We run a mobile prostate biopsy service and build our own field equipment. We want a set we can take from clinic to clinic: a single-sided low-field MRI scanner, and a needle robot on its own cart that docks behind it and works through it. The patient stays in front of the scanner while the doctor picks spots in the image. We need 40 sets a year.

The needle must reach anywhere in a 60 mm circle, from 60 to 120 mm in front of the scanner's opening, within 3 mm of the chosen spot. We need at least 50 mT over that region. Needles are bought: 16 gauge, 175 mm long, 18 mm throw, 0.15 kg with holder. Pushing one in takes up to 20 N, and we want at least 10 mm/s. Allow 2 mm for a sterile drape. Nothing near the patient may be pulled by the magnet or upset the image. If the power fails, staff must be able to draw the needle out and back the robot away by hand. They must also be able to bare the core without firing the outer needle, and one stop button has to kill every drive.

Clinics give us 230 V and compressed air at 7 bar; keep the draw to 120 W. Our tail lift takes 650 kg for the whole set, and one person moves the cart, so keep that under 50 kg. Everything must go through a 1 m doorway. Floors are uneven, so docking has to work with the cart 3 mm high or low. The cart mustn't tip when pushed sideways with 15% of its weight, wherever someone pushes. Electrical safety is to IEC 60601-1.

The designer's answer:

**What the brief fixes**

The hard case is a needle 30 mm off axis, in front of a narrow opening, with a drape on the driver and the cart 3 mm low. The other loads are 20 N along the needle, the driver's own overhang, and a sideways push on a light, tall cart.

**1. Tilt the needle; don't shift it.** The scanner's hole is 120 mm across. The driver's furthest corner near its nose stands 28.4 mm from the needle. A cross-slide would put that corner at 30 + 28.4 = 58.4 mm of the 60 mm radius, which leaves no room for drape and floor. Tilting about three ball joints 274 mm behind the hole's front mouth needs only atan(30/334) = 5.1° at the nearest depth. I allow 5.5°. The corner then reaches 267 sin 5.5° + 28.4 cos 5.5° = 53.9 mm. With 2 mm of drape and 3 mm of floor error, about 1 mm is left. This is why the keel narrows from 40 to 27 mm and the nose plate loses its lower corners.

**2. Three small arms carry the driver.** Each chain has a 22 mm arm, a 50 mm link and a ball on a 34 mm radius.
- Motors: ordinary ones contain magnets and steel, so they lose here. Ultrasonic motors of 0.05 N m drive 30:1 worms: 0.05 × 30 × 0.4 = 0.6 N m.
- Need: the driver's overhang, estimated at 0.5 N m, puts 4.9 N on each lower ball. A 20 N needle push adds 6.7 N. At a lever of at most 22 mm that is 0.26 N m. The payload at full reach asks for more, as the check shows.
- Play: the overhang keeps it on one side up to about 29 N of needle force. The worms hold the pose without power.
- Materials: acetal arms and links, brass shafts, phosphor bronze wheels, 316 worms and ceramic bearings.

**3. A 400 mm slide takes it through the hole.** The hole is 335 mm deep. The guide stands 20 mm out in front when forward, and 45 mm clear behind when back, where hands reach the needle. A Tr10x2 screw with a polymer nut locks itself. Its servo has magnets, so it sits at the cart's rear, about 750 mm behind the magnet carriers. The bed is 50 × 20 mm aluminium. With 3 kg taken 300 mm ahead of its front risers, it bends by 8.8 N m, or about 4.4 MPa at the riser holes.

**4. Feed by screw, fire by air and springs.** A fourth ultrasonic motor turns a Tr6x3 screw through a flexible shaft.
- Force: 0.05 × 2π × 0.45 / 0.003 = 47 N, rated 45 N.
- Speed: 250/60 × 3 = 12.5 mm/s, rated 12 mm/s.
- Stroke: 115 mm. Fired, the point stands 151 mm before the hole.

A 12 mm air cylinder at 6 bar cocks both needle parts and then drives the stylet. Of its rated 56 N, springs and latch take up to 33 N, which leaves 23 N for tissue. At the end of that stroke a ramp lifts the latch and two springs fire the cannula. They fall from 19 to 9 N over 18 mm, about 0.25 J, which two polyurethane buffers take. A thumb catch stands as a strut before the cocked cannula, so that the stylet alone can bare the core.

**5. Build the field from stacked rods.** Forty-eight NdFeB stacks, 60 mm across, stand on a rear aluminium plate in rings of 20, 18 and 10, and pass through up to five more layers. The layers' openings step down towards the hole. The stacks are 359, 287 and 215 mm long and weigh 307 kg at 21.2 g/mm. The outer ring is reversed to shape the field, estimated at 58 to 74 mT over the gland. Flat copper gradient coils and a transmit coil lie in the steps.

**6. Dock on upright pins.** A tongue under the deck runs in between two bumpers, over a bracket with 5 mm of height to spare. Two 12 mm pins, 116 mm apart, enter a hole and a slot. They fix place and heading, and leave height free for the floor.

**7. Put the cart's weight low.** The base plate is stainless, 446 × 470 × 10 mm and about 16.5 kg, with casters at its corners, 200 mm out on each side. The power supply sits low in the column.

**8. Let the cable roll.** A 7 mm harness and two air hoses roll on a 52.5 mm radius under the right rail cover. The harness's motor leads and signals pass a filter before they leave the column. The leads of the servo and of the dock and limit sensors have none, so their noise in the image has to be tested.

**How the pieces are made, at 40 sets a year**

- Large covers: pressure-formed ABS on one-sided tools, with draft and rounded edges, then routed. Injection tools would be idle most of the year.
- Panels, carriers and frame plates: laser-cut flat; threads are drilled and tapped in jigs.
- Slide and driver pieces: milled, with the main seats cut in one set-up where they must line up.
- Shafts, cap, platform and needle guide: turned. Worm wheels are hobbed.
- Bought: motors and drivers, rail, screws, air cylinder, firing springs, valve, bearings, ceramic rods, casters, medical power supply, safety relay, needles.

**Assembly**

1. Join base plate, posts and casters; fit the plinth cover, the equipment plate and the top plate.
2. Fit trims, panels and deck, then the slide and the docking tongue.
3. On the bench, build arms, motors and filter board. Build the driver on its platform: sled, rods, keel, then nose plate.
4. Slide the manipulator into the clear tube, lead the flexible shaft into the rear cap, screw the tube's saddle to the slide's carriage, and fit the rail covers.
5. Stack the magnet layers on tie rods and line them up. Run each magnet in with a screw jig, then add keepers and coils.
6. Set the magnet on its chassis; fit casters, covers, liner, bumpers and docking pins.

**Service**

- The right column panel comes off with four screws and bares the unit fixings.
- Hatches and doors open the scanner's shoulders and sides.
- Needle and guide lift out without tools.

**Check against the brief**

| Target | Verdict |
|---|---|
| 60 mm circle, 60 to 120 mm deep | Met: 64 mm at the nearest depth with the slide forward, 70 mm with it 30 mm back, which also covers a cart 3 mm high or low; 76 mm at the far depth |
| Within 3 mm of the spot | To be tested |
| 50 mT | To be tested; estimate 58 to 74 mT |
| 0.15 kg needle and holder | Not shown: only 5% is left, on estimated weights. With the needle fully out, 0.5 N m of overhang, about 0.2 for the sled's shift and 0.62 for the payload at the fired point pull the top ball with 2 × 1.32/0.102 = 26 N. At 22 mm that is 0.57 of the arm's 0.6 N m. The driver has to be weighed and the arms' torque measured; if it falls short, the worms need a higher ratio |
| 20 N, 10 mm/s | Met for the feed: 45 N, 12 mm/s. To be tested at the needle: only 9 N of spring keeps the cannula from sliding back along the stylet as it goes in. If it does slide, the sled needs a stop behind it |
| 2 mm drape, cart 3 mm off | Not shown: at 5.5°, 53.9 + 2 + 3 = 58.9 of 60 mm leaves about 1 mm, and docking play, sag and build tolerances have still to be summed against it. If they take more, the nose must get slimmer |
| No pull, clean image | To be tested. The rail and its blocks are of hardened stainless steel, which is magnetic, so they will be attracted; the rail's near end stays 183 mm behind the magnet carriers. The pull and the change in the field have to be worked out before release, and a non-magnetic guide fitted if either is too great. The driver's springs go into the hole, and drawn wire of 304 steel would be slightly magnetic, so they are of a non-magnetic cobalt-chromium-nickel alloy. In shear it is a tenth stiffer, about 77 against 70 GPa, so they have 22 coils instead of 20: 77/22 = 70/20, and the pair still gives 19 to 9 N |
| Withdrawal by hand | Met, but slow: from full stroke, about 38 turns of a knob draw the needle back, and 200 of a hand wheel the slide |
| Core bared without firing | Met by the thumb catch: 22 mm long in a 23 mm gap, it lets the cannula move only 1 mm |
| One stop button | Met by design: a two-channel relay drops drives and valve; to be proved on each set |
| 230 V, 120 W | Met by the cart, without the scanner's coil amplifiers: 38 W for the ultrasonic drives and about 17 W at the slide's screw, plus losses. Servo peaks of 4 A would briefly exceed it, so the servo driver is set to take at most 2 A from its supply: 48 + 38 = 86 W leaves 34 W for losses and logic. The clinics' 7 bar of air is enough: a regulator brings it down to the cylinder's 6 bar |
| 650 kg set, 50 kg cart | Set met: 551 kg, estimated, without the coil amplifiers. Cart to be weighed: 46 kg, estimated. A hood of up to 1 kg brings them to about 552 kg and 47 kg |
| 1 m doorway | Met: the scanner goes through sideways at 788 mm, or 837 mm with its wheels swung out; the cart is under 540 mm wide, casters included |
| 15% sideways push | Met, even at the cartridge's top. With the casters 200 mm out and turned inward, 172/958 is 18%, or about 17% with the off-centre equipment. At 160 mm out, 132/958 would be under 14%, and about 13% with the equipment |
| IEC 60601-1 | To be tested |

**Trade-offs, and what must change**

- The arms can tilt the driver 14°, enough to hit the hole. The controller alone holds 5.5° once the slide is past 35 mm; there is no hard stop. One must hold 5.5° whichever arms move; its shape has to be worked out. Within that angle the needle could still sweep through the patient, so a circuit apart from the controller must let the arms move only with the needle cocked and its sled home. It has to be worked out together with the cocking sensor.
- The arms bear only about 20 N across the driver's nose, so nobody may push or lift the cart by it. On the move, a removable hood fixed to the bed's front plate must cover it; its shape and fixing have to be worked out.
- The driver's sensor gives its home place. It doesn't confirm cocking or firing. Uncocked, the point stands 18 mm too far out, so a second sensor must see the stylet cocked before slide or feed goes forward. Its place, and a lead that follows the sled, have to be worked out.
- The receive coil and the coil amplifiers are outside this design; without them the scanner makes no image. They must be added, with the whole set still within 650 kg and 120 W. The moving cart can take all 120 W, so they may run only while its drives are off; whether that is enough for an image has to be worked out.

These needs are still missed: tilt stop, arm lockout, hood, cocking sensor and coil parts. The model below has none of them, and I won't release it without them.

design.py (build123d, millimetres) builds the pieces and their assembly, and ends with product, the parts list, where each made piece names the folder of its shop programs. Its other words: bodies: what moves as one, the first standing still; joins: how the copies of a body hold; joints: a tree, each at 0 in the pose drawn; stops: copies that meet at the end of a range; loops: pins that close a linkage; couples: gears, screws, belts and cables; springs: their two ends; cables: drawn only; order: each copy with the way it comes from, and how far; show: about six seconds of the product at work; bends: pressed aside as the other moves; yearly: how many are made in a year; spec: the ratings, loads, sizes and flows of such a product; drives: what moves each axis; tools: tool points with their payload; unit: two parts of one bought reducer or screw. Part 1 of 4:

FILE: design.py
"""Prostate biopsy robot on its cart, beside the single-sided low-field MRI scanner that it works through."""
import functools
import math

from build123d import *

AXIS_Z = 905
EDGE_BREAK = 0.3  # on the cut edges of plates that a hand or a cable meets

# ---- Cart. The needle points to -y.
CASTER_H, CASTER_D, CASTER_TRAIL = 110, 80, 28
CASTER_X, CASTER_Y, CASTER_STEM, CASTER_SWIVELS = 200, 205, 15, (275, 165, 320, 270)
BASE_W, BASE_L, BASE_T = 446, 470, 10
POST, POST_X, POST_Y = 25, 120, 205.5
TOP_W, TOP_L, TOP_T, TOP_Z, TOP_WAY = 318, 434, 8, 712, (75, 150)
COLUMN_X, COLUMN_Y, COLUMN_R, TRIM_T, TRIM_TOP = 164, 222, 30, 4, 722
TRIM_EDGE_X, TRIM_EDGE_Y, TRIM_ARCH, TRIM_FLARE = 110, 162, 678, 45
TRIM_SCREW_Z, DOOR_SCREW_Z, RACK_SCREW_Z = (260, 580), (210, 620), (235, 605)
PANEL_T, PANEL_TOP, PANEL_R, END_PANEL_W, SIDE_PANEL_W = 3, 694, 58, 260, 354
COVER_T, GLUE_GAP, WALL_OVER = 3, 0.1, 0.1  # hatches and doors are formed a little over their nominal wall
PLINTH_TOP, PLINTH_NECK, PLINTH_KNEE, PLINTH_BOTTOM = 165, 155, 138, 100
PLINTH_X, PLINTH_Y, PLINTH_R, PLINTH_SCOOP = 230, 262, 42, 14
DECK_TOP, DECK_RIM, DECK_X, DECK_FRONT, DECK_REAR, DECK_CUT = 770, 755, 198, -392, 325, (72, 110)
TRAY_KNEE, TRAY_FLARE = 735, 17
INLET_AT, INLET_SCREWS, AIR_INLET_AT, DATA_AT = (0, 240), 40, (-40, 560), (20, 480)  # on the rear panel
STOP_AT, STOP_DEPTH = (168, 115), 20  # on the deck, right of the rail housing

# ---- Equipment inside the column, as (y, z) on the rack plate
RACK_T, RACK_Z = 4, (190, 660)
RACK_X = POST_X - POST / 2 - RACK_T
SUPPLY_AT, VALVE_AT, SERVO_DRIVER_AT, BOARD_AT, EARTH_AT = (0, 250), (120, 625), (115, 375), (0, 510), (160, 215)
PIEZO_DRIVERS_AT = [(-140 + 58 * k, 375) for k in range(4)]
REGULATOR_AT, RELAY_AT = (25, 636), (-65, 636)
SERVICE_SCREWS = [(y, z) for z in (260, 648) for y in (-148, 148)]
SUPPLY_SCREWS, UNIT_SCREWS = 150, 40
BOARD_W, BOARD_H, BOARD_INSET, BOARD_T, BOARD_LIFT = 140, 100, 5, 1.6, 10
CONTROL_PLUGS = {"supply": (-50, -35), "servo": (-24, -35), **{f"piezo {k + 1}": (53 - 15 * k, -35) for k in range(4)}, "relay": (-62, 15), "contacts": (-28, -7),
                 "data": (-62, -10), "valve": (-48, 38), "pressure": (-33, 38), "sensors": (62, 0), "dock": (20, 38), "rear limit": (35, 38), "front limit": (50, 38)}
CASE_Y, CASE_Z, CASE_H, CASE_T, CASE_FLANGE = 180, (320, 590), 50, 1.5, 20
HARNESS_AT, PORT_D = (-120, 520), 26

# ---- Approach slide
STROKE, SCREW_Z, SCREW_LEAD = 400, 827, 2
BED_W, BED_Z, BED_T, BED_FRONT, BED_REAR = 50, 772, 20, -378, 208
BED_TOP = BED_Z + BED_T
RISER_D, RISER_X, RISER_Y = 20, 15, (-200, 181)
RAIL_Y, RAIL_L, RAIL_PITCH, RAIL_H, BLOCK_H, BLOCK_Y, BLOCK_HOLES = -364, 520, 40, 10, 16, (73, 127), (25, 20)  # MGN15C
PLATE_T, PLATE_H, PLATE_SCREW_X, REAR_PLATE_Y = 12, 54, 19, 158
FRONT_LAP, FRONT_SCREW_AT = 8, (12, 782)  # the front plate laps over the bed's end
MOTOR_PLATE_T, NEMA_HOLES, NEMA_PILOT, SERVO_L = 10, 31, 22, 58  # NEMA 17
HAND_WHEEL_D, HAND_WHEEL_L, HAND_WHEEL_GAP = 30, 14, 2
CARRIAGE_W, CARRIAGE_T, CARRIAGE_Y, LUG_W, LUG_T, LUG_Y, LUG_TOP = 44, 8.5, (37, 155), 32, 12, (51, 149), 841
NUT_D, NUT_HOLES, GRUB_INSET = 14, 22, 3
SADDLE_SCREW_Y, SADDLE_SIDE_Z, SADDLE_WINDOW = (63, 135), 835.5, (24, 44)
STRIP_Z, STRIP_T, STRIP_SCREW_Z, BUFFER_Z = (828, 853), 3, 840, 811
COVE_L, COVE_Y, COVE_X, COVE_LAND, COVE_R, COVE_FOOT = 656, -57, 116, 44, 54, 775
LIMIT_X, LIMIT_LEAD, LIMIT_GAP = -19.5, 4, 5  # the carriage covers each sensor over the last 4 mm of its stroke
LIMITS_AT = [(LIMIT_X, CARRIAGE_Y[1] - LIMIT_LEAD), (LIMIT_X, CARRIAGE_Y[0] - STROKE + LIMIT_LEAD)]
HARNESS_D, LOOP_X, LOOP_Y, RISE_Y, RISE_R = 7, 34.6, 153, -137, 25  # the rolling loop of harness and hoses, and where they rise to it
LOOP_R = 7.5 * HARNESS_D
LOOP_Z = TOP_Z + HARNESS_D / 2 + 0.5 + LOOP_R
CLIP_Y, CLIP_T, CLIP_SCREW, FLAT_CLIP_HOLES = (-106, 147), 2.5, 9, 26  # the loop is clipped to top plate and carriage
LOOP_SHELF, STOP_WAY = (12, -112), (52, 76, 60, 125)  # the top plate's corner on which the lower run lies, and the window for the stop button's lead
LOOP_SLOT_W, LOOP_SLOT_SPARE, SERVO_HOLE, GROMMET_D = 22, 15, (-12, 293), 14
LOOP_SLOT_Y = (LOOP_Y + LOOP_R - STROKE / 2 - LOOP_SLOT_SPARE, LOOP_Y + LOOP_R + LOOP_SLOT_SPARE)

# ---- Dock, in the cart's frame: a tongue under the deck runs in over the scanner's bracket, whose two pins lock it from below
TONGUE_X, TONGUE_Y, TONGUE_Z, TONGUE_T, TONGUE_CUT = 80, (-330, -255), 738, 12, 30
PAD_W, PAD_Y, PAD_LIP, PAD_SCREW_X, PAD_SCREW_Y, PAD_SINK = 60, (-325, -265), 4, 16, (-315, -275), 6.5
DOCK_X, DOCK_Y, DOCK_D, DOCK_LEAD_AT = 58, -282, 12, (-104, -282)
DOCK_FLOAT = 5  # the cart may stand 4 higher or lower than drawn: the pins are upright, and fix only place and heading
BRACKET_W, BRACKET_BOLTS, BUMPER_D, BUMPER_H, BUMPER_SINK, PLUNGER_L, PLUNGER_STROKE = 200, (-66, 0, 66), 20, 12, 6, 52, 21

# ---- Cartridge and manipulator, along their own z from the tube's rear end
TUBE_Y, TUBE_D, TUBE_WALL, TUBE_L = 185, 105, 3, 312
TUBE_BORE = TUBE_D - 2 * TUBE_WALL
SEAT_D, LOOSE_D = TUBE_BORE + 0.6, TUBE_BORE - 1  # both ends are bored; what lies between them has room in the raw tube
INNER_D = SEAT_D - 0.15
CAP_L, CAP_R, CAP_SPIGOT = 26, 22, 12
BULKHEAD_T, BULKHEAD_BORE = 12, 60
FILTER_D, FILTER_BORE, FILTER_SCREW_R, FILTER_LIFT = 88, 14, 39, 65
FILTER_PLUG_R, MOTOR_PLUGS, SENSOR_PLUGS, HEADER_Y = 33, (143, 263, 23, 300), (52, 178, 355, 72), -19
CAP_T, CAP_SINK, KNOB_D, KNOB_L, HUB_GAP = 6, 2.5, 30, 10, 0.5
FLEX_D, FERRULE_D, FERRULE_L, FERRULE_PIN, SHAFT_SLEEVE_D, SHAFT_SLEEVE_L = 3.5, 5, 6, 8, 10, 45  # the flexible shaft and its two ends
CHAINS = (90, 210, 330)
DISC_Z, DISC_T, PIVOT_Z, PIVOT_R, CHEEK_TOP = 295, 14, 322, 28, 337
CHEEKS = ((20, 42, -14, -8), (20, 36, 20.5, 26.5))  # radial from, to; tangential from, to
ARM_L, ARM_W, FORK_DEPTH, ARM_HOME, ARM_SWING, LINK_L, LINK_T, BALL_R, BALL_D, STUD_L = 22, 13, 10, 42, 20, 50, 6, 34, 8, 10.5
MODULE, TEETH, WORM_D, WORM_L, WHEEL_W, WHEEL_T, HUB_PIN_T, BACKLASH = 0.7, 30, 9, 14, 6, 16, 10, 0.07
WORM_LEAD = math.pi * MODULE
HELIX = math.degrees(math.atan(MODULE / WORM_D))
WORM_AT = (PIVOT_R - (MODULE * TEETH + WORM_D) / 2, WHEEL_T)
PILLAR_AT, PILLAR_L, WAY_AT, WAY_D, MOTOR_DISC_T = (38, 14), 20, (35, -22), 9, 4
PIEZO_D, PIEZO_L, PIEZO_HOLES, PIEZO_PILOT, PIEZO_SHAFT, PIEZO_STUB = 30, 35, 22, 13, 12, 8
SENSOR_L, HOME_SPOT = 16, (8.5, -6)  # at home, the edge of each arm stands over its sensor
ELBOW = (PIVOT_R + ARM_L * math.sin(math.radians(ARM_HOME)), PIVOT_Z + ARM_L * math.cos(math.radians(ARM_HOME)))
LINK_LEAN = math.degrees(math.asin((ELBOW[0] - BALL_R) / LINK_L))
BALL_Z = ELBOW[1] + LINK_L * math.cos(math.radians(LINK_LEAN))

# ---- Needle driver, along the needle from the platform's rear face
INSERTION, THROW, FEED_LEAD = 115, 18, 3
PLATFORM_D, PLATFORM_T, PLATFORM_RIM, SOCKET_D, SOCKET_DEPTH, SOCKET_SINK, BALL_BACK = 86, 24, 3, 12, 10, 4, 2
FEED_Y, COUPLING_BORE, ROD_X, ROD_Y, ROD_D, ROD_SEATS = -16, 13, 17, -11, 8, (10, 5)
KEEL_W, KEEL_Y, KEEL_SCREW_X, KEEL_TRAY_DEPTH = 40, (-32, -24), 15, 4
BOW_W, BOW_Y, BOW_L, BOW_RAMP, NOSE_SCREW_X = 27, (-25, -18), 115, (70, 15), 10  # the keel's front end; its top rises between these distances from the nose plate
NOSE_CUT, YOKE_BOTTOM, YOKE_STRAP, STRAP_GAP = 11, -17, (5.5, -22), 1  # the yoke's strap passes under the feed screw: half its width, and its bottom
SLED_W, SLED_Y, SLED_L, CYLINDER_L, CYLINDER_D, CYLINDER_BORE, PORT_OFFSET = 46, (-23, 12), 50, 39, 15, 12, 2.8
FEED_NUT_SINK, FEED_NUT_FLANGE, FEED_NUT_HOLES, FIRE_ROD_SEAT = 6.5, 3, 16, 9
DRAW_AT, DRAW_LAND = 7, 3.5  # the two draw screws stand across the needle from each other, so that a shot pulls along the piston rod
SLIDER_W, SLIDER_Y, STYLET_SLIDER_L, CANNULA_SLIDER_L, SPRING_SEAT, FIRE_ROD_X = 24, (-DRAW_AT - DRAW_LAND, 5), 16, 12, 8.5, 7.5
STYLET_HUB, CANNULA_HUB, HUB_D, HUB_BELOW, SLIT, NOSE_SLIT = 12.5, 6, 4, 3.8, 2, 5
HUB_RING, HUB_RING_Y, GUIDE_RING, GUIDE_SEAT = (2.5, 1), 2.8, (5.5, 1.5), 8  # bore and cord of the O-rings that grip hubs and guide
SAFETY_AT, SAFETY_REACH, SAFETY_W, SAFETY_SHOULDER, SAFETY_PIN_Y, SAFETY_RING = (17, 1), 11, 5, 25, 7, (4, 1)
YOKE_T, NOSE_T, NOSE_TOP, GUIDE_L, GUIDE_BORE_L = 6, 8, 10, 19, 12
LATCH_X, LATCH_T, LATCH_W, LATCH_SCREWS = -12.5, 0.8, 10.5, ((8.5, 34), (8.5, 44))
TOOTH_BACK, LATCH_SLACK, LATCH_TRIP, FIRE_BUFFER_T, OVERRUN = 2, 0.6, 4.2, 7, 5
FIRE_BUFFER_D, BUFFER_WASHER, BUFFER_WAY = 6, (3.2, 6, 0.5), 8  # the washer is ISO 7092; both pass into the yoke
SAFETY_L = THROW + OVERRUN - 1
DRIVER_SENSOR_AT, HOSE_WAY_Y = (15, 5), 3
STYLET_Z = PLATFORM_T + SLED_L + 1
CANNULA_Z = STYLET_Z + STYLET_SLIDER_L + THROW
YOKE_Z = CANNULA_Z + CANNULA_SLIDER_L + THROW + OVERRUN
NOSE_Z = YOKE_Z + YOKE_T + INSERTION
TIP_Z = NOSE_Z + NOSE_T + GUIDE_L - 2  # drawn back, the point lies inside its guide

# ---- Scanner, in its own frame: x across, y back from the blue ring
SCANNER_AT, SCANNER_TURN = (675, -300, 0), -22
ARCH_R, SHELL_T, SHELL_BOTTOM, MID_Y = 500, 4, 393, 349
DRUM_Y, SLAB_Y, SHOULDER_Y, SEAM_Y = 25, 50, 125, 118
RING_R, RING_CREST, RING_BORE, RING_SEAM, RING_GAP = 425, (380, -4), 305, 20, 1.2
DISH_LIP_R, DISH_LIP, DISH_SLOPE, HOLE_D, LINER_WALL = 294, 12, 48, 120, 3
MOUTH_D, MOUTH_BACK, LINER_Y = 178, 155, 151
WELL_R, WELL_FLOOR_R, WELL_RIM = 292, 255, 312  # the back is sunk down to the magnet, so that the needle comes clear of the hole
GUIDE_REACH = 20  # docked and fully forward, the needle guide stands so far out of the hole
HOLE_ENTRY, HOLE_TILT = 35, 5.5  # keep-out: from this approach on, the driver tilts no further than this from the slide's direction
HATCH_TURN, HATCH_W, HATCH_Y, CATCH_AT = 35, 250, (31, 466), (95, 435)
DOOR_TURN, DOOR_W, DOOR_Y, DOOR_T, DOOR_SCREW_Y = 73, 250, (33, 330), 2, (170, 300)
BAND_Y, BAND_TURN, BAND_FOOT_Y, BAND_FOOT_Z = (470, 570), 20, 340, (500, 600)
SKIRT_Z, SKIRT_OUT, SKIRT_R, SKIRT_SEAM_X, SLOT_W = (238, 318, 365), 65, 90, 425, 584
CHASSIS_W, CHASSIS_L, CHASSIS_Z, THICK = 1040, 660, 249, 20
BIG_CASTER_X, BIG_CASTER_Y, BIG_CASTER_D, BIG_CASTER_TRAIL, BIG_SWIVELS = 460, 270, 170, 62, (100, 200, 90, 90)
BOX_W, BOX_L, BOX_Z, BOX_T, BOX_GAP, BOX_RELIEF, BOX_FLANGE, BOX_SCREW_Y = 604, 638, 55, 2, 4, 12, 25, 150
CRADLE_R, CRADLE_Y, CRADLE_BOLT_X, LAYER_PITCH, LAYERS = 396, 97, 355, 72, 6
MAGNET_D, MAGNET_RINGS = 60, ((300, 20), (215, 18), (125, 10))  # radius and count; the outer ring stands reversed, for 58 to 74 mT over the gland
MAGNET_BORE, TIE_BORE, KEEPER_W, KEEPER_T = 61.6, 12.2, 50, 5  # the layers are set in line by their tie rods; epoxy fills the bores
KEEPER_SCREW_COUNTS = (4, 5)  # outer and inner ring; each screw stands between two stacks
STEP_R = (250, 165, 64)  # the openings of the layers step down to the hole
RIB_T, RIB_FOOT = 10, 470
TIE_AT, SPACER_D, SPACER_WALL, SHELL_SCREW_AT, WRAP_SCREW_Z = 255, 20, 3, (200, 305), 445
COIL_PLUG_AT, RF_PLUG_AT, BOND_AT, LEAD_CLIP_Y = (230, 445), (290, 445), (330, -400), -365
FORMER_D, FORMER_T, FORMER_SCREW_AT = 490, 10, (149, 178)
SLEEVE_D, SLEEVE_PLAY, FORMER_WASHER = 10, 1.5, (6.4, 18, 1.6)  # ISO 7093
HOOP_R, HOOP_D, HOOP_LAND, RUNGS = (140, 200), 8, 12, 8
SPIRAL_AT, SPIRAL_R, SPIRAL_PITCH, SPIRAL_W, SPIRAL_TURNS, SPIRAL_T = 155, 20, 6, 3, 10, 3

SLIDE_SEAT, ARM_SEAT, FEED_SEAT, BUSH_SEAT = 18.98, 10.97, 8.97, 5.97  # press seats of the bearings 626, F685 and 684, and of a bush 4 x 6
PITCH = {2.5: 0.45, 3: 0.5, 4: 0.7, 5: 0.8, 6: 1, 8: 1.25, 10: 1.5, 12: 1.75, 16: 2, 20: 2.5}
CLEAR = {2.5: 2.9, 3: 3.4, 4: 4.5, 5: 5.5, 6: 6.6, 8: 9, 10: 11, 12: 13.5, 16: 17.5}
TAP_DRILL = {2.5: 2.05, 3: 2.5, 4: 3.3, 5: 4.2, 6: 5, 8: 6.8, 10: 8.5, 12: 10.2, 16: 14, 20: 17.5}
PX, NX, PY, NY, PZ, NZ = (1, 0, 0), (-1, 0, 0), (0, 1, 0), (0, -1, 0), (0, 0, 1), (0, 0, -1)
STANDING = (Align.CENTER, Align.CENTER, Align.MIN)
SIDES = (-1, 1)


# ---------------------------------------------------------------- features
def corners(x, y):
    return [(sx * x, sy * y) for sy in SIDES for sx in SIDES]


def polar(r, angle):
    return r * math.cos(math.radians(angle)), r * math.sin(math.radians(angle))


def turn(point, angle):
    c, s = polar(1, angle)
    return point[0] * c - point[1] * s, point[0] * s + point[1] * c


def facing(at, along):
    """A place whose z points along the given way."""
    return Plane(origin=at, z_dir=along).location


def outline(*points):
    """A sketch through the points; a third number rounds that corner."""
    with BuildSketch(mode=Mode.PRIVATE) as sketch:
        with BuildLine():
            Polyline(*[p[:2] for p in points], close=True)
        make_face()
        for p in points:
            if len(p) > 2 and p[2]:
                fillet(sketch.vertices().sort_by_distance((p[0], p[1], 0))[0], p[2])
    return sketch.sketch


def oblong(x0, x1, y0, y1, r=0):
    return outline((x0, y0, r), (x1, y0, r), (x1, y1, r), (x0, y1, r))


def prism(sketch, start, end, plane=Plane.XY, mode=Mode.ADD):
    extrude(plane.offset(start) * sketch, amount=end - start, dir=plane.z_dir, mode=mode)


def block(x0, x1, y0, y1, z0, z1, r=0, mode=Mode.ADD):
    prism(oblong(x0, x1, y0, y1, r), z0, z1, mode=mode)


def turned(*points, mode=Mode.ADD):
    """A body of revolution about z from (radius, z) points."""
    revolve(Plane.XZ * outline(*points), Axis.Z, mode=mode)


def boss(at, along, d, length, mode=Mode.ADD):
    with Locations(facing(at, along)):
        Cylinder(d / 2, length, align=STANDING, mode=mode)


def bore(at, along, d, depth):
    boss(at, along, d, depth, Mode.SUBTRACT)


def tapped(at, along, size, depth):
    """A blind thread, drilled two pitches deeper."""
    bore(at, along, size, depth)
    bore(at, along, TAP_DRILL[size], depth + 2 * PITCH[size])


def counterbore(at, along, size, sink, depth):
    bore(at, along, {2.5: 5, 3: 6, 4: 8, 6: 11}[size], sink)
    bore(at, along, CLEAR[size], depth)


def lead_in(at, along, d, size=0.3):
    """The chamfer at the mouth of a hole."""
    with Locations(facing(at, along)):
        Cone(d / 2 + size, d / 2 - size, 2 * size, align=STANDING, mode=Mode.SUBTRACT)


def hexagon(across, z0, z1, mode=Mode.ADD):
    prism(outline(*[polar(across / math.sqrt(3), 60 * k) for k in range(6)]), z0, z1, mode=mode)


def lofted(*rows):
    """A ruled solid through (z, sketch) rows."""
    return Solid.make_loft([(Pos(0, 0, z) * sketch).face().outer_wire() for z, sketch in rows], ruled=True)


def level_edges(part, z):
    return [e for e in part.edges() if abs((e @ 0).Z - z) + abs((e @ 1).Z - z) < 0.01]


ALONG_X = Plane.YZ  # sketches in y, z; heights in x
ALONG_Y = Plane.ZX  # sketches in z, x; heights in y


# ---------------------------------------------------------------- cart
POSTS, CASTERS_AT = corners(POST_X, POST_Y), corners(CASTER_X, CASTER_Y)
PLINTH_SCREWS = corners(149, 130)
DECK_SCREWS = [(s * 148, y) for s in SIDES for y in (-165, 0, 165)]
COVE_SCREW_X, COVE_SCREW_Y = 106, 120
COVE_SCREWS = [(x, COVE_Y + y) for x, y in corners(COVE_SCREW_X, COVE_SCREW_Y)]
RISERS = [(s * RISER_X, y) for y in RISER_Y for s in SIDES]
FLAT_CLIP_SCREWS = [(LOOP_X + s * FLAT_CLIP_HOLES / 2, CLIP_Y[0]) for s in SIDES]
BOARD_HOLES = [(k * (BOARD_W / 2 - BOARD_INSET), s * (BOARD_H / 2 - BOARD_INSET)) for s in SIDES for k in (-1, 0, 1)]
CASE_SCREWS = [(s * 140, z) for z in (CASE_Z[0] - 12, CASE_Z[1] + 12) for s in SIDES]
UNIT_HOLES = ([(SUPPLY_AT[0] + s * SUPPLY_SCREWS / 2, SUPPLY_AT[1]) for s in SIDES]
              + [(y + s * UNIT_SCREWS / 2, z) for y, z in (VALVE_AT, REGULATOR_AT, RELAY_AT) for s in SIDES]
              + [(y, z + s * UNIT_SCREWS / 2) for y, z in (*PIEZO_DRIVERS_AT, SERVO_DRIVER_AT, HARNESS_AT) for s in SIDES])
UPRIGHT_HOLES, LEVEL_HOLES = [(0, s * UNIT_SCREWS / 2) for s in SIDES], [(s * UNIT_SCREWS / 2, 0) for s in SIDES]
PAD_SCREWS = [(s * PAD_SCREW_X, y) for y in PAD_SCREW_Y for s in SIDES]
PAD_WINDOW = (-PAD_W / 2 - 2, PAD_W / 2 + 2, PAD_Y[0] - 2, PAD_Y[1] + 2)
POST_BOTTOM = CASTER_H + BASE_T
POST_L = TOP_Z - TOP_T - POST_BOTTOM


def make_base_plate():
    """Stainless for its weight, with the casters out at the plinth's corners: with them turned inward, the cart bears 15% of its weight against the cartridge's top."""
    with BuildPart() as part:
        block(-BASE_W / 2, BASE_W / 2, -BASE_L / 2, BASE_L / 2, 0, BASE_T, 30)
        for places, d in ((POSTS, CLEAR[10]), (CASTERS_AT, 10), (PLINTH_SCREWS, 4)):
            for x, y in places:
                bore((x, y, 0), PZ, d, BASE_T)
    return part.part


def make_post():
    """Screwed between base plate and top plate. Its -y face carries a trim."""
    with BuildPart() as part:
        Box(POST, POST, POST_L, align=STANDING)
        tapped((0, 0, 0), PZ, 10, 22)
        tapped((0, 0, POST_L), NZ, 8, 16)
        for z in TRIM_SCREW_Z + DOOR_SCREW_Z:
            tapped((0, -POST / 2, z - POST_BOTTOM), PY, 4, 10)
        for z in RACK_SCREW_Z:
            for s in SIDES:
                tapped((s * POST / 2, 0, z - POST_BOTTOM), (-s, 0, 0), 4, 8.5)
    return part.part


def make_top_plate():
    """Cables and hoses rise through its windows; the lower run of the rolling loop lies on the shelf between them"""
    (shelf_x, shelf_y), (way_x, way_y) = LOOP_SHELF, TOP_WAY
    with BuildPart() as part:
        block(-TOP_W / 2, TOP_W / 2, -TOP_L / 2, TOP_L / 2, 0, TOP_T, 25)
        prism(outline((-way_x, -way_y, 25), (way_x, -way_y, 15), (way_x, shelf_y, 15), (shelf_x, shelf_y, 8), (shelf_x, way_y, 25), (-way_x, way_y, 25)), 0, TOP_T, mode=Mode.SUBTRACT)
        block(*STOP_WAY, 0, TOP_T, 10, Mode.SUBTRACT)
        for places, d in ((POSTS, CLEAR[8]), (RISERS, 6), (DECK_SCREWS + COVE_SCREWS, 4), (FLAT_CLIP_SCREWS, 3)):
            for x, y in places:
                bore((x, y, 0), PZ, d, TOP_T)
    return part.part


def plinth_outline(x, y, r, scoop):
    """Four round corners, with both ends scooped between them."""
    with BuildSketch(mode=Mode.PRIVATE) as sketch:
        with BuildLine():
            for s in SIDES:
                Line((s * x, -s * (y - r)), (s * x, s * (y - r)))
                RadiusArc((s * x, s * (y - r)), (s * (x - r), s * y), -r)
                Spline((s * (x - r), s * y), (0, s * (y - scoop)), (-s * (x - r), s * y), tangents=[(-s, 0), (-s, 0)])
                RadiusArc((-s * (x - r), s * y), (-s * x, s * (y - r)), -r)
        make_face()
    return sketch.sketch


@functools.cache
def plinth_body(wall):
    lip, knee = 0.9 * wall, PLINTH_KNEE - 0.65 * wall
    with BuildPart() as part:
        add(lofted((PLINTH_BOTTOM - 10, plinth_outline(PLINTH_X + 2.5 - wall, PLINTH_Y + 2.5 - wall, PLINTH_R + 2.5 - wall, PLINTH_SCOOP)),
                   (knee, plinth_outline(PLINTH_X - wall, PLINTH_Y - wall, PLINTH_R - wall, PLINTH_SCOOP)),
                   (PLINTH_NECK - 0.65 * wall, plinth_outline(COLUMN_X + 9 - wall, COLUMN_Y + 12 - wall, COLUMN_R + 7 - wall, 2)),
                   (PLINTH_TOP - wall, plinth_outline(COLUMN_X + 8 - lip, COLUMN_Y + 11 - lip, COLUMN_R + 6 - lip, 2))))
        fillet(level_edges(part, knee), 8 - wall)
        fillet(level_edges(part, PLINTH_TOP - wall), 4.5 - wall)
    return part.part


def make_cart_plinth():
    with BuildPart() as part:
        add(plinth_body(0))
        add(plinth_body(COVER_T), mode=Mode.SUBTRACT)
        split(bisect_by=Plane.XY.offset(PLINTH_BOTTOM))
        block(-POST_X - 17, POST_X + 17, -POST_Y - 14.5, POST_Y + 14.5, PLINTH_KNEE, PLINTH_TOP, 5, Mode.SUBTRACT)
        for x, y in PLINTH_SCREWS:
            bore((x, y, PLINTH_TOP), NZ, CLEAR[4], COVER_T)
    return part.part


def corner_trim(side):
    """A front corner of the column, on the side of x that is given. Its arms meet their neighbours above the panels."""
    gap, far = 0.3, 400
    with BuildPart() as part:
        block(-COLUMN_X, COLUMN_X, -COLUMN_Y, COLUMN_Y, PLINTH_TOP, TRIM_TOP, COLUMN_R)
        block(TRIM_T - COLUMN_X, COLUMN_X - TRIM_T, TRIM_T - COLUMN_Y, COLUMN_Y - TRIM_T, PLINTH_TOP, TRIM_TOP, COLUMN_R - TRIM_T, Mode.SUBTRACT)
        prism(oblong(0, TRIM_ARCH, -TRIM_EDGE_X, TRIM_EDGE_X, TRIM_FLARE), -far, far, ALONG_Y, Mode.SUBTRACT)
        prism(oblong(-TRIM_EDGE_Y, TRIM_EDGE_Y, 0, TRIM_ARCH, TRIM_FLARE), -far, far, ALONG_X, Mode.SUBTRACT)
        block(*sorted((side * gap, side * far)), -far, -gap, 0, 2 * far, mode=Mode.INTERSECT)
        for z in TRIM_SCREW_Z + DOOR_SCREW_Z:
            bore((side * POST_X, -COLUMN_Y, z), PY, CLEAR[4], TRIM_T)
        for z in TRIM_SCREW_Z:
            with Locations(facing((side * POST_X, -COLUMN_Y, z), PY)):
                Cone(4.5, 2, 2.5, align=STANDING, mode=Mode.SUBTRACT)
    return part.part


def make_left_trim():
    return corner_trim(-1)


def make_right_trim():
    return corner_trim(1)


def panel_outline(width):
    return outline((-width / 2, PLINTH_TOP), (width / 2, PLINTH_TOP), (width / 2, PANEL_TOP, PANEL_R), (-width / 2, PANEL_TOP, PANEL_R))


def make_side_panel():
    with BuildPart() as part:
        extrude(panel_outline(SIDE_PANEL_W), PANEL_T)
    return part.part


def make_service_panel():
    """The right side comes off, and lays open the screws of all units on the rack plate"""
    with BuildPart() as part:
        extrude(panel_outline(SIDE_PANEL_W), PANEL_T)
        for y, z in SERVICE_SCREWS:
            bore((y, z, 0), PZ, 5.5, PANEL_T)
    return part.part


def make_front_panel():
    with BuildPart() as part:
        extrude(panel_outline(END_PANEL_W), PANEL_T)
    return part.part


def make_rear_panel():
    """Seen from inside the column, so that its x is the cart's."""
    with BuildPart() as part:
        extrude(panel_outline(END_PANEL_W), PANEL_T)
        for z in DOOR_SCREW_Z:
            for s in SIDES:
                bore((s * POST_X, z, 0), PZ, CLEAR[4], PANEL_T)
        x, z = INLET_AT
        block(x - 14, x + 14, z - 24, z + 24, 0, PANEL_T, mode=Mode.SUBTRACT)  # IEC 60320 C14 module
        for s in SIDES:
            bore((x + s * INLET_SCREWS / 2, z, 0), PZ, CLEAR[3], PANEL_T)
        for (x, z), d in ((AIR_INLET_AT, 12.5), (DATA_AT, 16.5)):
            bore((x, z, 0), PZ, d, PANEL_T)
    return part.part


def deck_outline(inset):
    x, front, rear, (cut_x, cut_y) = DECK_X - inset, DECK_FRONT + inset, DECK_REAR - inset, DECK_CUT
    half = [(DECK_X - cut_x - 0.55 * inset, front, 70 - inset), (x, DECK_FRONT + cut_y + 0.3 * inset, 110 - inset),
            (x, DECK_REAR - cut_y - 0.3 * inset, 110 - inset), (DECK_X - cut_x - 0.55 * inset, rear, 70 - inset)]
    return outline(*half, *[(-px, py, r) for px, py, r in reversed(half)])


@functools.cache
def deck_body(wall):
    with BuildPart() as part:
        add(lofted((DECK_RIM - 10, deck_outline(wall - 1)), (DECK_TOP - wall, deck_outline(1.5 + 0.9 * wall))))
        fillet(part.edges().group_by(Axis.Z)[-1], 8 - wall)
    return part.part


DECK_HOLES = [(RISERS[:-1], RISER_D + 2), (DECK_SCREWS, CLEAR[4]), (COVE_SCREWS, 9.5), (LIMITS_AT, 6), ([SERVO_HOLE], GROMMET_D), ([STOP_AT], 22.5)]


def loop_slot():
    """Under the right rail cover, the loop rolls along this slot by half the stroke. A bay in its side passes the last riser"""
    left, right, bay = LOOP_X - LOOP_SLOT_W / 2, LOOP_X + LOOP_SLOT_W / 2, RISER_D / 2 + 1
    (front, rear), (x, y) = LOOP_SLOT_Y, RISERS[-1]
    points = [(left, front), (right, front), (right, rear), (left, rear), (left, y + bay), (x - bay, y + bay), (x - bay, y - bay), (left, y - bay)]
    return outline(*[(*p, 6) for p in points])


def make_deck():
    with BuildPart() as part:
        add(deck_body(0))
        add(deck_body(COVER_T), mode=Mode.SUBTRACT)
        split(bisect_by=Plane.XY.offset(DECK_RIM + GLUE_GAP))
        block(*PAD_WINDOW, DECK_RIM, DECK_TOP, 6, Mode.SUBTRACT)
        prism(loop_slot(), DECK_RIM, DECK_TOP, mode=Mode.SUBTRACT)
        for places, d in DECK_HOLES:
            for x, y in places:
                bore((x, y, DECK_TOP), NZ, d, COVER_T)
    return part.part


@functools.cache
def tray_body(wall):
    """What the tray encloses, grown by its wall."""
    def ring(out):
        return oblong(-COLUMN_X - out, COLUMN_X + out, -COLUMN_Y - out, COLUMN_Y + out, COLUMN_R + out)
    crease = 0.41 * wall
    return lofted((TOP_Z - 10, ring(wall)), (TRAY_KNEE + COVER_T - 1.2 * crease, ring(4 + 0.95 * wall)), (DECK_RIM - wall, ring(4 + TRAY_FLARE + crease)))


def make_deck_tray():
    with BuildPart() as part:
        add(tray_body(COVER_T))
        prism(deck_outline(0), DECK_RIM - COVER_T, DECK_RIM)
        add(tray_body(0), mode=Mode.SUBTRACT)
        split(bisect_by=Plane.XY.offset(TOP_Z))
        block(*PAD_WINDOW, DECK_RIM - COVER_T, DECK_RIM, 6, Mode.SUBTRACT)
        for (x, y), d in (((-DOCK_X, DOCK_Y), 20), ((DOCK_X, DOCK_Y), 20), (DOCK_LEAD_AT, 12)):  # for the docking pins' points and the sensor's lead
            bore((x, y, DECK_RIM), NZ, d, COVER_T)
    return part.part


@functools.cache
def cove_body(wall):
    """Half of the rail housing: a land beside the slot, a cove, and a low foot on the deck."""
    top, low, half = STRIP_Z[1] + COVER_T, DECK_TOP - 12, COVE_L / 2
    section = outline((low, 0), (top - wall, 0), (top - wall, COVE_LAND - wall, 7 - wall), (COVE_FOOT - wall, COVE_LAND + 3 - wall, COVE_R + wall),
                      (COVE_FOOT - wall, COVE_X - wall, 5 - wall), (low, COVE_X + 1 - wall))
    with BuildPart() as part:
        prism(section, -half - 5, half + 5, ALONG_Y)
        prism(outline((wall - half, low), (half - wall, low), (half - wall - 3, top), (wall + 3 - half, top)), 0, 2 * COVE_X, ALONG_X, Mode.INTERSECT)
        ends = [e for f in part.faces() if abs(f.normal_at().Y) > 0.9 for e in f.edges() if e.center().X > 1 and e.center().Z > low + 1]
        fillet(ends, 4.5 - wall)
    return part.part


def make_rail_cover():
    with BuildPart() as part:
        add(cove_body(0))
        add(cove_body(COVER_T), mode=Mode.SUBTRACT)
        block(BED_W / 2 + 0.5, 2 * COVE_X, -COVE_L, COVE_L, DECK_TOP, AXIS_Z, mode=Mode.INTERSECT)
        for s in SIDES:
            bore((COVE_SCREW_X, s * COVE_SCREW_Y, COVE_FOOT + 1), NZ, CLEAR[4], COVER_T + 2)
    return part.part


def make_rack_plate():
    """Drawn in y and z of the cart."""
    with BuildPart() as part:
        block(-POST_Y - POST / 2, POST_Y + POST / 2, *RACK_Z, 0, RACK_T, 6)
        for places, d in (([(s * POST_Y, z) for z in RACK_SCREW_Z for s in SIDES] + UNIT_HOLES, CLEAR[4]), (CASE_SCREWS + SERVICE_SCREWS + [EARTH_AT], 4),
                          ([(BOARD_AT[0] + y, BOARD_AT[1] + z) for y, z in BOARD_HOLES], 3)):
            for y, z in places:
                bore((y, z, 0), PZ, d, RACK_T)
    return part.part


def make_shield_case():
    """A hat over the board and the drivers, drawn in y and z of the cart and standing toward -z. Cables leave by its open ends."""
    (z0, z1), t, r = CASE_Z, CASE_T, CASE_T
    hat = outline((z0 - CASE_FLANGE, 0), (z0 + t, 0, r + t), (z0 + t, t - CASE_H, r), (z1 - t, t - CASE_H, r), (z1 - t, 0, r + t), (z1 + CASE_FLANGE, 0),
                  (z1 + CASE_FLANGE, -t), (z1, -t, r), (z1, -CASE_H, r + t), (z0, -CASE_H, r + t), (z0, -t, r), (z0 - CASE_FLANGE, -t))
    with BuildPart() as part:
        prism(hat, -CASE_Y, CASE_Y, ALONG_X)
        for y, z in CASE_SCREWS:
            bore((y, z, 0), NZ, 5, t)
        bore((*HARNESS_AT, -CASE_H), PZ, PORT_D, t)
        for k in range(-6, 7):  # vents
            block(k * 22 - 2.5, k * 22 + 2.5, z0 + 25, z0 + 85, -CASE_H, t - CASE_H, 2.4, Mode.SUBTRACT)
    return part.part


def make_controller_board():
    with BuildPart() as part:
        block(-BOARD_W / 2, BOARD_W / 2, -BOARD_H / 2, BOARD_H / 2, 0, BOARD_T)
        for x, y in BOARD_HOLES:
            bore((x, y, 0), PZ, 3.2, BOARD_T)
    return part.part


# ---------------------------------------------------------------- approach slide
RAIL_HOLES = [sum(BLOCK_Y) / 2 + RAIL_PITCH * k for k in range(-11, 2)]
RAIL_SCREWS = RAIL_HOLES[:1] + RAIL_HOLES[1::2]
PLATES_Y = (BED_FRONT + PLATE_T / 2, REAR_PLATE_Y + PLATE_T / 2, BED_REAR - MOTOR_PLATE_T / 2)
BLOCK_SCREWS = [(x, y0 + y) for y0 in BLOCK_Y for x, y in corners(BLOCK_HOLES[0] / 2, BLOCK_HOLES[1] / 2)]
CARRIAGE_Z = BED_TOP + BLOCK_H
WINDOW_Y = sum(SADDLE_SCREW_Y) / 2


def make_riser():
    length = BED_Z - TOP_Z
    with BuildPart() as part:
        turned((CLEAR[6] / 2, 0), (RISER_D / 2 - 0.5, 0), (RISER_D / 2, 0.5), (RISER_D / 2, length - 0.5), (RISER_D / 2 - 0.5, length), (CLEAR[6] / 2, length))
    return part.part


def make_bed():
    with BuildPart() as part:
        block(-BED_W / 2, BED_W / 2, BED_FRONT + FRONT_LAP, BED_REAR, 0, BED_T)
        for y in RAIL_SCREWS:
            tapped((0, y, BED_T), NZ, 3, 7.5)
        for x, y in RISERS:
            counterbore((x, y, BED_T), NZ, 6, 7, BED_T)
        for y in PLATES_Y[1:]:
            for s in SIDES:
                counterbore((s * PLATE_SCREW_X, y, 0), PZ, 4, 7, BED_T)
        for x, y in LIMITS_AT:
            bore((x, y, BED_T), NZ, 4, 10)
            bore((x, y, BED_T), NZ, TAP_DRILL[4], BED_T)
        for s in SIDES:
            tapped((s * FRONT_SCREW_AT[0], BED_FRONT + FRONT_LAP, FRONT_SCREW_AT[1] - BED_Z), PY, 4, 10)
        for x, y in PAD_SCREWS:
            tapped((x, y, 0), PZ, 6, 14)
    return part.part


def make_dock_tongue():
    """Hangs from the bed, which lies in its groove. The cut corners lead it between the scanner's bumpers; one pin stands in a hole, the other in a slot"""
    (front, rear), seat, r = TONGUE_Y, BED_Z - TONGUE_Z, DOCK_D / 2
    half = [(TONGUE_X - TONGUE_CUT, front, 6), (TONGUE_X, front + TONGUE_CUT, 6), (TONGUE_X, rear, 6)]
    with BuildPart() as part:
        prism(outline(*half, *[(-x, y, edge) for x, y, edge in reversed(half)]), 0, TONGUE_T)
        block(-PAD_W / 2, PAD_W / 2, *PAD_Y, TONGUE_T, seat + PAD_LIP, 4)
        block(-BED_W / 2 - 0.04, BED_W / 2 + 0.04, front, rear, seat, seat + PAD_LIP, mode=Mode.SUBTRACT)
        bore((-DOCK_X, DOCK_Y, 0), PZ, DOCK_D, TONGUE_T)
        lead_in((-DOCK_X, DOCK_Y, 0), PZ, DOCK_D, 0.8)
        with BuildSketch():
            with Locations((DOCK_X, DOCK_Y)):
                SlotCenterToCenter(3, DOCK_D)
        extrude(amount=TONGUE_T, mode=Mode.SUBTRACT)
        for x, y in PAD_SCREWS:
            counterbore((x, y, 0), PZ, 6, PAD_SINK, seat)
        bore((-TONGUE_X, DOCK_Y, TONGUE_T / 2), PX, 4, TONGUE_X - DOCK_X - r - 3)  # a sensor sees the pin in its hole
        bore((-TONGUE_X, DOCK_Y, TONGUE_T / 2), PX, TAP_DRILL[4], TONGUE_X - DOCK_X)
    return part.part


def upright(thickness, height):
    """A plate that stands across the bed on two screws: y is up, z is along the screw."""
    prism(outline((-BED_W / 2, 0), (BED_W / 2, 0), (BED_W / 2, height, 2), (-BED_W / 2, height, 2)), 0, thickness)
    for s in SIDES:
        tapped((s * PLATE_SCREW_X, 0, thickness / 2), PY, 4, 9)


def screw_bearing():
    """What both end plates have: the seat of a bearing 626, and threads for the slot strips."""
    y = SCREW_Z - BED_TOP
    bore((0, y, PLATE_T), NZ, SLIDE_SEAT, 6)
    bore((0, y, PLATE_T), NZ, 15, PLATE_T)
    lead_in((0, y, PLATE_T), NZ, SLIDE_SEAT)
    for s in SIDES:
        tapped((s * BED_W / 2, STRIP_SCREW_Z - BED_TOP, PLATE_T / 2), (-s, 0, 0), 3, 7)


def make_end_plate():
    with BuildPart() as part:
        upright(PLATE_T, PLATE_H)
        screw_bearing()
    return part.part


def make_front_plate():
    """The dark face of the rail housing; its shoulder stands on the bed."""
    with BuildPart() as part:
        block(-BED_W / 2, BED_W / 2, -BED_T, PLATE_H, 0, PLATE_T, 2)
        block(-BED_W, BED_W, -BED_T, 0, FRONT_LAP, PLATE_T, mode=Mode.SUBTRACT)
        screw_bearing()
        for s in SIDES:
            bore((s * FRONT_SCREW_AT[0], FRONT_SCREW_AT[1] - BED_TOP, 0), PZ, CLEAR[4], FRONT_LAP)
    return part.part


def make_servo_plate():
    y = SCREW_Z - BED_TOP
    with BuildPart() as part:
        upright(MOTOR_PLATE_T, PLATE_H + 3)
        bore((0, y, 0), PZ, NEMA_PILOT, MOTOR_PLATE_T)
        lead_in((0, y, 0), PZ, NEMA_PILOT)
        for dx, dy in corners(NEMA_HOLES / 2, NEMA_HOLES / 2):
            bore((dx, y + dy, 0), PZ, CLEAR[3], MOTOR_PLATE_T)
    return part.part


def make_carriage():
    top, axis = LUG_TOP - CARRIAGE_Z, SCREW_Z - CARRIAGE_Z
    with BuildPart() as part:
        block(-CARRIAGE_W / 2, CARRIAGE_W / 2, *CARRIAGE_Y, 0, CARRIAGE_T)
        for y, d in zip(LUG_Y, (NUT_D, 12)):
            block(-LUG_W / 2, LUG_W / 2, y - LUG_T / 2, y + LUG_T / 2, 0, top)
            bore((0, y - LUG_T / 2, axis), PY, d, LUG_T)
            for s in SIDES:
                tapped((s * LUG_W / 2, y, SADDLE_SIDE_Z - CARRIAGE_Z), (-s, 0, 0), 3, 7)
        for s in SIDES:
            tapped((s * NUT_HOLES / 2, LUG_Y[0] - LUG_T / 2, axis), PY, 3, 7)
        for x, y in BLOCK_SCREWS:
            bore((x, y, 0), PZ, CLEAR[3], CARRIAGE_T)
        tapped((CARRIAGE_W / 2, CLIP_Y[1], LOOP_Z + LOOP_R - CLIP_SCREW - CARRIAGE_Z), NX, 3, 7)
    return part.part


def make_saddle():
    """Cradles the cartridge, and straddles the carriage's lugs on four legs."""
    y0, y1, legs = LUG_Y[0] - LUG_T / 2, LUG_Y[1] + LUG_T / 2, SADDLE_SIDE_Z - 5 - LUG_TOP
    with BuildPart() as part:
        block(-CARRIAGE_W / 2, CARRIAGE_W / 2, y0, y1, legs, 15)
        block(-LUG_W / 2 - 0.05, LUG_W / 2 + 0.05, y0, y1, legs, 0, mode=Mode.SUBTRACT)
        block(-CARRIAGE_W, CARRIAGE_W, y0 + LUG_T, y1 - LUG_T, legs, 0, mode=Mode.SUBTRACT)
        bore((0, y0, AXIS_Z - LUG_TOP), PY, TUBE_D, y1 - y0)
        block(-SADDLE_WINDOW[0] / 2, SADDLE_WINDOW[0] / 2, WINDOW_Y - SADDLE_WINDOW[1] / 2, WINDOW_Y + SADDLE_WINDOW[1] / 2, 0, 20, 6, Mode.SUBTRACT)
        for y in SADDLE_SCREW_Y:
            bore((0, y, 0), PZ, CLEAR[5], 20)
        for y in LUG_Y:
            bore((-CARRIAGE_W / 2, y, SADDLE_SIDE_Z - LUG_TOP), PX, CLEAR[3], CARRIAGE_W)
    return part.part


def make_slot_strip():
    """Lines the slot and carries the cover's edge; drawn in y and z of the cart."""
    with BuildPart() as part:
        block(BED_FRONT, BED_REAR, *STRIP_Z, 0, STRIP_T, 2)
        for y in PLATES_Y[:2]:
            bore((y, STRIP_SCREW_Z, 0), PZ, CLEAR[3], STRIP_T)
    return part.part


# ---------------------------------------------------------------- cartridge and manipulator
TUBE_SCREW_Z = (CAP_SPIGOT / 2, DISC_Z + DISC_T / 2)
BULKHEADS_Z = [TUBE_Y - y for y in reversed(SADDLE_SCREW_Y)]
FILTER_HOLES = [polar(FILTER_SCREW_R, a) for a in CHAINS]
MOTOR_DISC_Z = DISC_Z - PILLAR_L - MOTOR_DISC_T
PIEZO_TURN = math.degrees(math.atan2(WORM_AT[1], WORM_AT[0]))  # each motor's plug points outward
PIEZO_SCREWS = [(WORM_AT[0] + x, WORM_AT[1] + y) for x, y in (polar(s * PIEZO_HOLES / 2, PIEZO_TURN + 90) for s in SIDES)]

SHAFT_D, HUB_PIN_SEAT, SHAFT_T = 4.98, 1.98, (CHEEKS[0][2] + 1, CHEEKS[1][3] - 1)
SOCKETS = [polar(BALL_R, a) for a in CHAINS]
HOME_AT = (PIVOT_R + turn(HOME_SPOT, ARM_HOME)[1], PIVOT_Z + turn(HOME_SPOT, ARM_HOME)[0])
SEATS_Z = (CAP_SPIGOT + 1, DISC_Z - 1)


def radial(r, angle, z):
    """The mouth and the way of a hole that points at the axis."""
    return (*polar(r, angle), z), (*polar(-1, angle), 0)


def make_cartridge():
    seat, raw, (rear, front) = SEAT_D / 2, TUBE_BORE / 2, SEATS_Z
    with BuildPart() as part:
        turned((seat, 0), (TUBE_D / 2, 0), (TUBE_D / 2, TUBE_L), (seat, TUBE_L), (seat, front), (raw, front - 2), (raw, rear + 2), (seat, rear))
        for z in TUBE_SCREW_Z:
            for angle in CHAINS:
                bore(*radial(TUBE_D / 2, angle, z), CLEAR[3], 2 * TUBE_WALL)
        for z in BULKHEADS_Z:
            bore(*radial(TUBE_D / 2, 270, z), CLEAR[5], 2 * TUBE_WALL)
        bore(*radial(TUBE_D / 2, 270, TUBE_Y - WINDOW_Y), 25, 4 * TUBE_WALL)
    return part.part


def make_rear_cap():
    r, spigot, hollow = TUBE_D / 2, INNER_D / 2, INNER_D / 2 - 11
    with BuildPart() as part:
        turned((0, -CAP_L), (r, -CAP_L, CAP_R), (r, 0), (spigot, 0), (spigot, CAP_SPIGOT - 0.8), (spigot - 0.8, CAP_SPIGOT), (hollow, CAP_SPIGOT),
               (hollow, CAP_T - CAP_L, 8), (0, CAP_T - CAP_L))
        bore((0, 0, -CAP_L), PZ, PIEZO_PILOT, CAP_T)  # for the feed motor, whose screws lie under its knob
        for s in SIDES:
            counterbore((0, s * PIEZO_HOLES / 2, -CAP_L), PZ, 2.5, CAP_SINK, CAP_T)
        for angle in CHAINS:
            tapped(*radial(spigot, angle, TUBE_SCREW_Z[0]), 3, 8.5)
    return part.part


def disc(inner, outer, thickness, edge=0.8):
    turned((inner, 0), (outer - edge, 0), (outer, edge), (outer, thickness - edge), (outer - edge, thickness), (inner, thickness))


def make_bulkhead():
    """Its screw draws it down on the tube's bottom, and the tube into the saddle."""
    with BuildPart() as part:
        disc(BULKHEAD_BORE / 2, LOOSE_D / 2, BULKHEAD_T)
        tapped(*radial(LOOSE_D / 2, 270, BULKHEAD_T / 2), 5, 13)
    return part.part


def make_filter_board():
    with BuildPart() as part:
        Cylinder(FILTER_D / 2, BOARD_T, align=STANDING)
        bore((0, 0, 0), PZ, FILTER_BORE, BOARD_T)
        for x, y in FILTER_HOLES:
            bore((x, y, 0), PZ, 3.2, BOARD_T)
    return part.part


def make_motor_disc():
    with BuildPart() as part:
        Cylinder(LOOSE_D / 2, MOTOR_DISC_T, align=STANDING)
        bore((0, 0, 0), PZ, 12, MOTOR_DISC_T)
        for x, y in FILTER_HOLES:
            bore((x, y, 0), PZ, 3, MOTOR_DISC_T)
        for angle in CHAINS:
            for place, d in ((WORM_AT, PIEZO_PILOT), (PILLAR_AT, CLEAR[4]), (WAY_AT, WAY_D), *((p, CLEAR[2.5]) for p in PIEZO_SCREWS)):
                bore((*turn(place, angle), 0), PZ, d, MOTOR_DISC_T)
    return part.part


def make_manipulator_base():
    """A disc with a pair of cheeks and a worm's bearing bore for each chain."""
    pivot, top = PIVOT_Z - DISC_Z, CHEEK_TOP - DISC_Z
    with BuildPart() as part:
        Cylinder(INNER_D / 2, DISC_T, align=STANDING)
        bore((0, 0, 0), PZ, 14, DISC_T)
        for angle in CHAINS:
            along = (*turn((0, 1), angle), 0)
            for r0, r1, t0, t1 in CHEEKS:
                prism(Rot(0, 0, angle) * oblong(r0, r1, t0, t1, 1.5), DISC_T, top)
                bore((*turn((PIVOT_R, t0), angle), pivot), along, ARM_SEAT, t1 - t0)  # flanged bearing 685
            bore((*turn((HOME_AT[0], CHEEKS[0][2]), angle), HOME_AT[1] - DISC_Z), along, 4, CHEEKS[0][3] - CHEEKS[0][2])
            bore((*turn(WORM_AT, angle), 0), PZ, ARM_SEAT, DISC_T)
            lead_in((*turn(WORM_AT, angle), 0), PZ, ARM_SEAT)
            lead_in((*turn(WORM_AT, angle), DISC_T), NZ, ARM_SEAT)
            bore((*turn(WAY_AT, angle), 0), PZ, WAY_D, DISC_T)
            tapped((*turn(PILLAR_AT, angle), 0), PZ, 4, 9.5)
            tapped(*radial(INNER_D / 2, angle, DISC_T / 2), 3, 8.5)
    return part.part


WORM_SHOULDER, WORM_END = DISC_Z + DISC_T + 1 - PIVOT_Z, MOTOR_DISC_Z + PIEZO_SHAFT + 1 - PIVOT_Z


def worm_blank(stock=0):
    tip, half, shank = WORM_D / 2 + MODULE, WORM_L / 2, SHAFT_D / 2 + stock
    with BuildPart() as part:
        turned((0, WORM_END), (2.1, WORM_END), (shank, WORM_END + shank - 2.1), (shank, WORM_SHOULDER), (3.4, WORM_SHOULDER), (3.4, -half), (tip, -half), (tip, half), (0, half))
    return part.part


def worm_groove(r):
    """Half the width of the worm's groove at that radius."""
    return WORM_LEAD / 4 + (r - WORM_D / 2) * math.tan(math.radians(20))


def make_worm():
    """One start, right hand; its middle is at z = 0."""
    root, over = WORM_D / 2 - 1.25 * MODULE, WORM_D / 2 + MODULE + 0.2
    section = Plane.XZ * outline((root, -worm_groove(root)), (over, -worm_groove(over)), (over, worm_groove(over)), (root, worm_groove(root)))
    groove = Solid.sweep(section.face(), Wire([Edge.make_helix(WORM_LEAD, WORM_LEAD, WORM_D / 2)]), is_frenet=True)
    with BuildPart() as part:
        add(worm_blank())
        for k in range(-4, 4):
            add(Pos(0, 0, k * WORM_LEAD) * groove, mode=Mode.SUBTRACT)
    return part.part


WHEEL_PITCH_R = MODULE * TEETH / 2 / math.cos(math.radians(HELIX))


def involute_outline():
    base, tip, root = WHEEL_PITCH_R * math.cos(math.radians(20)), WHEEL_PITCH_R + MODULE, WHEEL_PITCH_R - 1.25 * MODULE

    def half(r):
        rolled = [math.tan(a) - a for a in (math.radians(20), math.acos(min(base / r, 1)))]
        return math.degrees(math.pi / 2 / TEETH - BACKLASH / 2 / WHEEL_PITCH_R + rolled[0] - rolled[1])
    radii = [root, *(base + (tip - base) * k / 4 for k in range(1, 5))]
    with BuildSketch(mode=Mode.PRIVATE) as sketch:
        with BuildLine():
            for k in range(TEETH):
                a = 360 * k / TEETH
                Spline(*[polar(r, a - half(r)) for r in radii])
                Line(polar(tip, a - half(tip)), polar(tip, a + half(tip)))
                Spline(*[polar(r, a + half(r)) for r in reversed(radii)])
                Line(polar(root, a + half(root)), polar(root, a + 360 / TEETH - half(root)))
        make_face()
    return sketch.sketch


def wheel_hub():
    low, high = ARM_W / 2 + 0.55, CHEEKS[1][2] - 1.05
    turned((0, low), (6, low), (6, WHEEL_T), (3.4, WHEEL_T), (3.4, high), (0, high))
    bore((0, 0, 0), PZ, 5, high)
    lead_in((0, 0, low), PZ, 5)


def wheel_blank():
    with BuildPart() as part:
        boss((0, 0, WHEEL_T - WHEEL_W / 2), PZ, 2 * (WHEEL_PITCH_R + MODULE), WHEEL_W)
        wheel_hub()
    return part.part


def make_worm_wheel():
    """Bronze, lapped in with its worm and greased."""
    twist = math.degrees(WHEEL_W * math.tan(math.radians(HELIX)) / WHEEL_PITCH_R)
    face = (Rot(0, 0, -twist / 2) * involute_outline()).face()
    with BuildPart() as part:
        add(Pos(0, 0, WHEEL_T - WHEEL_W / 2) * Solid.extrude_linear_with_rotation(face, (0, 0, 0), (0, 0, WHEEL_W), twist))
        wheel_hub()
        bore((0, -7, HUB_PIN_T), PY, HUB_PIN_SEAT, 14)
    return part.part


def shaft_blank(stock=0):
    (t0, t1), r, edge = SHAFT_T, SHAFT_D / 2 + stock, 0.4 + stock
    with BuildPart() as part:
        turned((0, t0), (r - edge, t0), (r, t0 + edge), (r, t1 - edge), (r - edge, t1), (0, t1))
    return part.part


def make_arm_shaft():
    with BuildPart() as part:
        add(shaft_blank())
        for t in (0, HUB_PIN_T):
            bore((0, -3, t), PY, HUB_PIN_SEAT, 6)
    return part.part


def make_arm():
    """Proximal arm: pinned to its shaft, forked for the link."""
    with BuildPart() as part:
        with BuildSketch(Plane.XY.offset(-ARM_W / 2)):
            with Locations((ARM_L / 2, 0)):
                SlotCenterToCenter(ARM_L, 12)
        extrude(amount=ARM_W)
        boss((0, 0, -ARM_W / 2 - 0.5), PZ, 6.8, ARM_W + 1)
        block(ARM_L - FORK_DEPTH, ARM_L + FORK_DEPTH, -10, 10, -LINK_T / 2 - 0.05, LINK_T / 2 + 0.05, mode=Mode.SUBTRACT)
        bore((0, 0, -ARM_W), PZ, 5, 2 * ARM_W)
        bore((ARM_L, 0, -ARM_W), PZ, 3.97, 2 * ARM_W)
        for s in SIDES:
            lead_in((0, 0, s * (ARM_W / 2 + 0.5)), (0, 0, -s), 5)
            lead_in((ARM_L, 0, s * ARM_W / 2), (0, 0, -s), 3.97)
        bore((0, -7, 0), PY, 1.95, 14)
    return part.part


def make_link():
    """Distal link: an eye at the elbow, a thread for the ball stud."""
    end = LINK_L - STUD_L
    with BuildPart() as part:
        with BuildSketch(Plane.XY.offset(-LINK_T / 2)):
            Circle(5)
            with Locations((end / 2, 0)):
                Rectangle(end, 8)
            fillet(vertices().filter_by_position(Axis.X, 1, 5), 6)
        extrude(amount=LINK_T)
        bore((0, 0, -LINK_T), PZ, 4.03, 2 * LINK_T)
        for s in SIDES:
            lead_in((0, 0, s * LINK_T / 2), (0, 0, -s), 4.03)
        tapped((end, 0, 0), NX, 3, 8.5)
    return part.part


# ---------------------------------------------------------------- needle driver
KEEL_L = NOSE_Z - PLATFORM_T
KEEL_SCREWS = [(s * KEEL_SCREW_X, sum(KEEL_Y) / 2) for s in SIDES]
NOSE_SCREWS = [(s * NOSE_SCREW_X, sum(BOW_Y) / 2) for s in SIDES]
RODS = [(s * ROD_X, ROD_Y) for s in SIDES]
DRAW_SCREWS = [(s * DRAW_AT, -s * DRAW_AT) for s in SIDES]
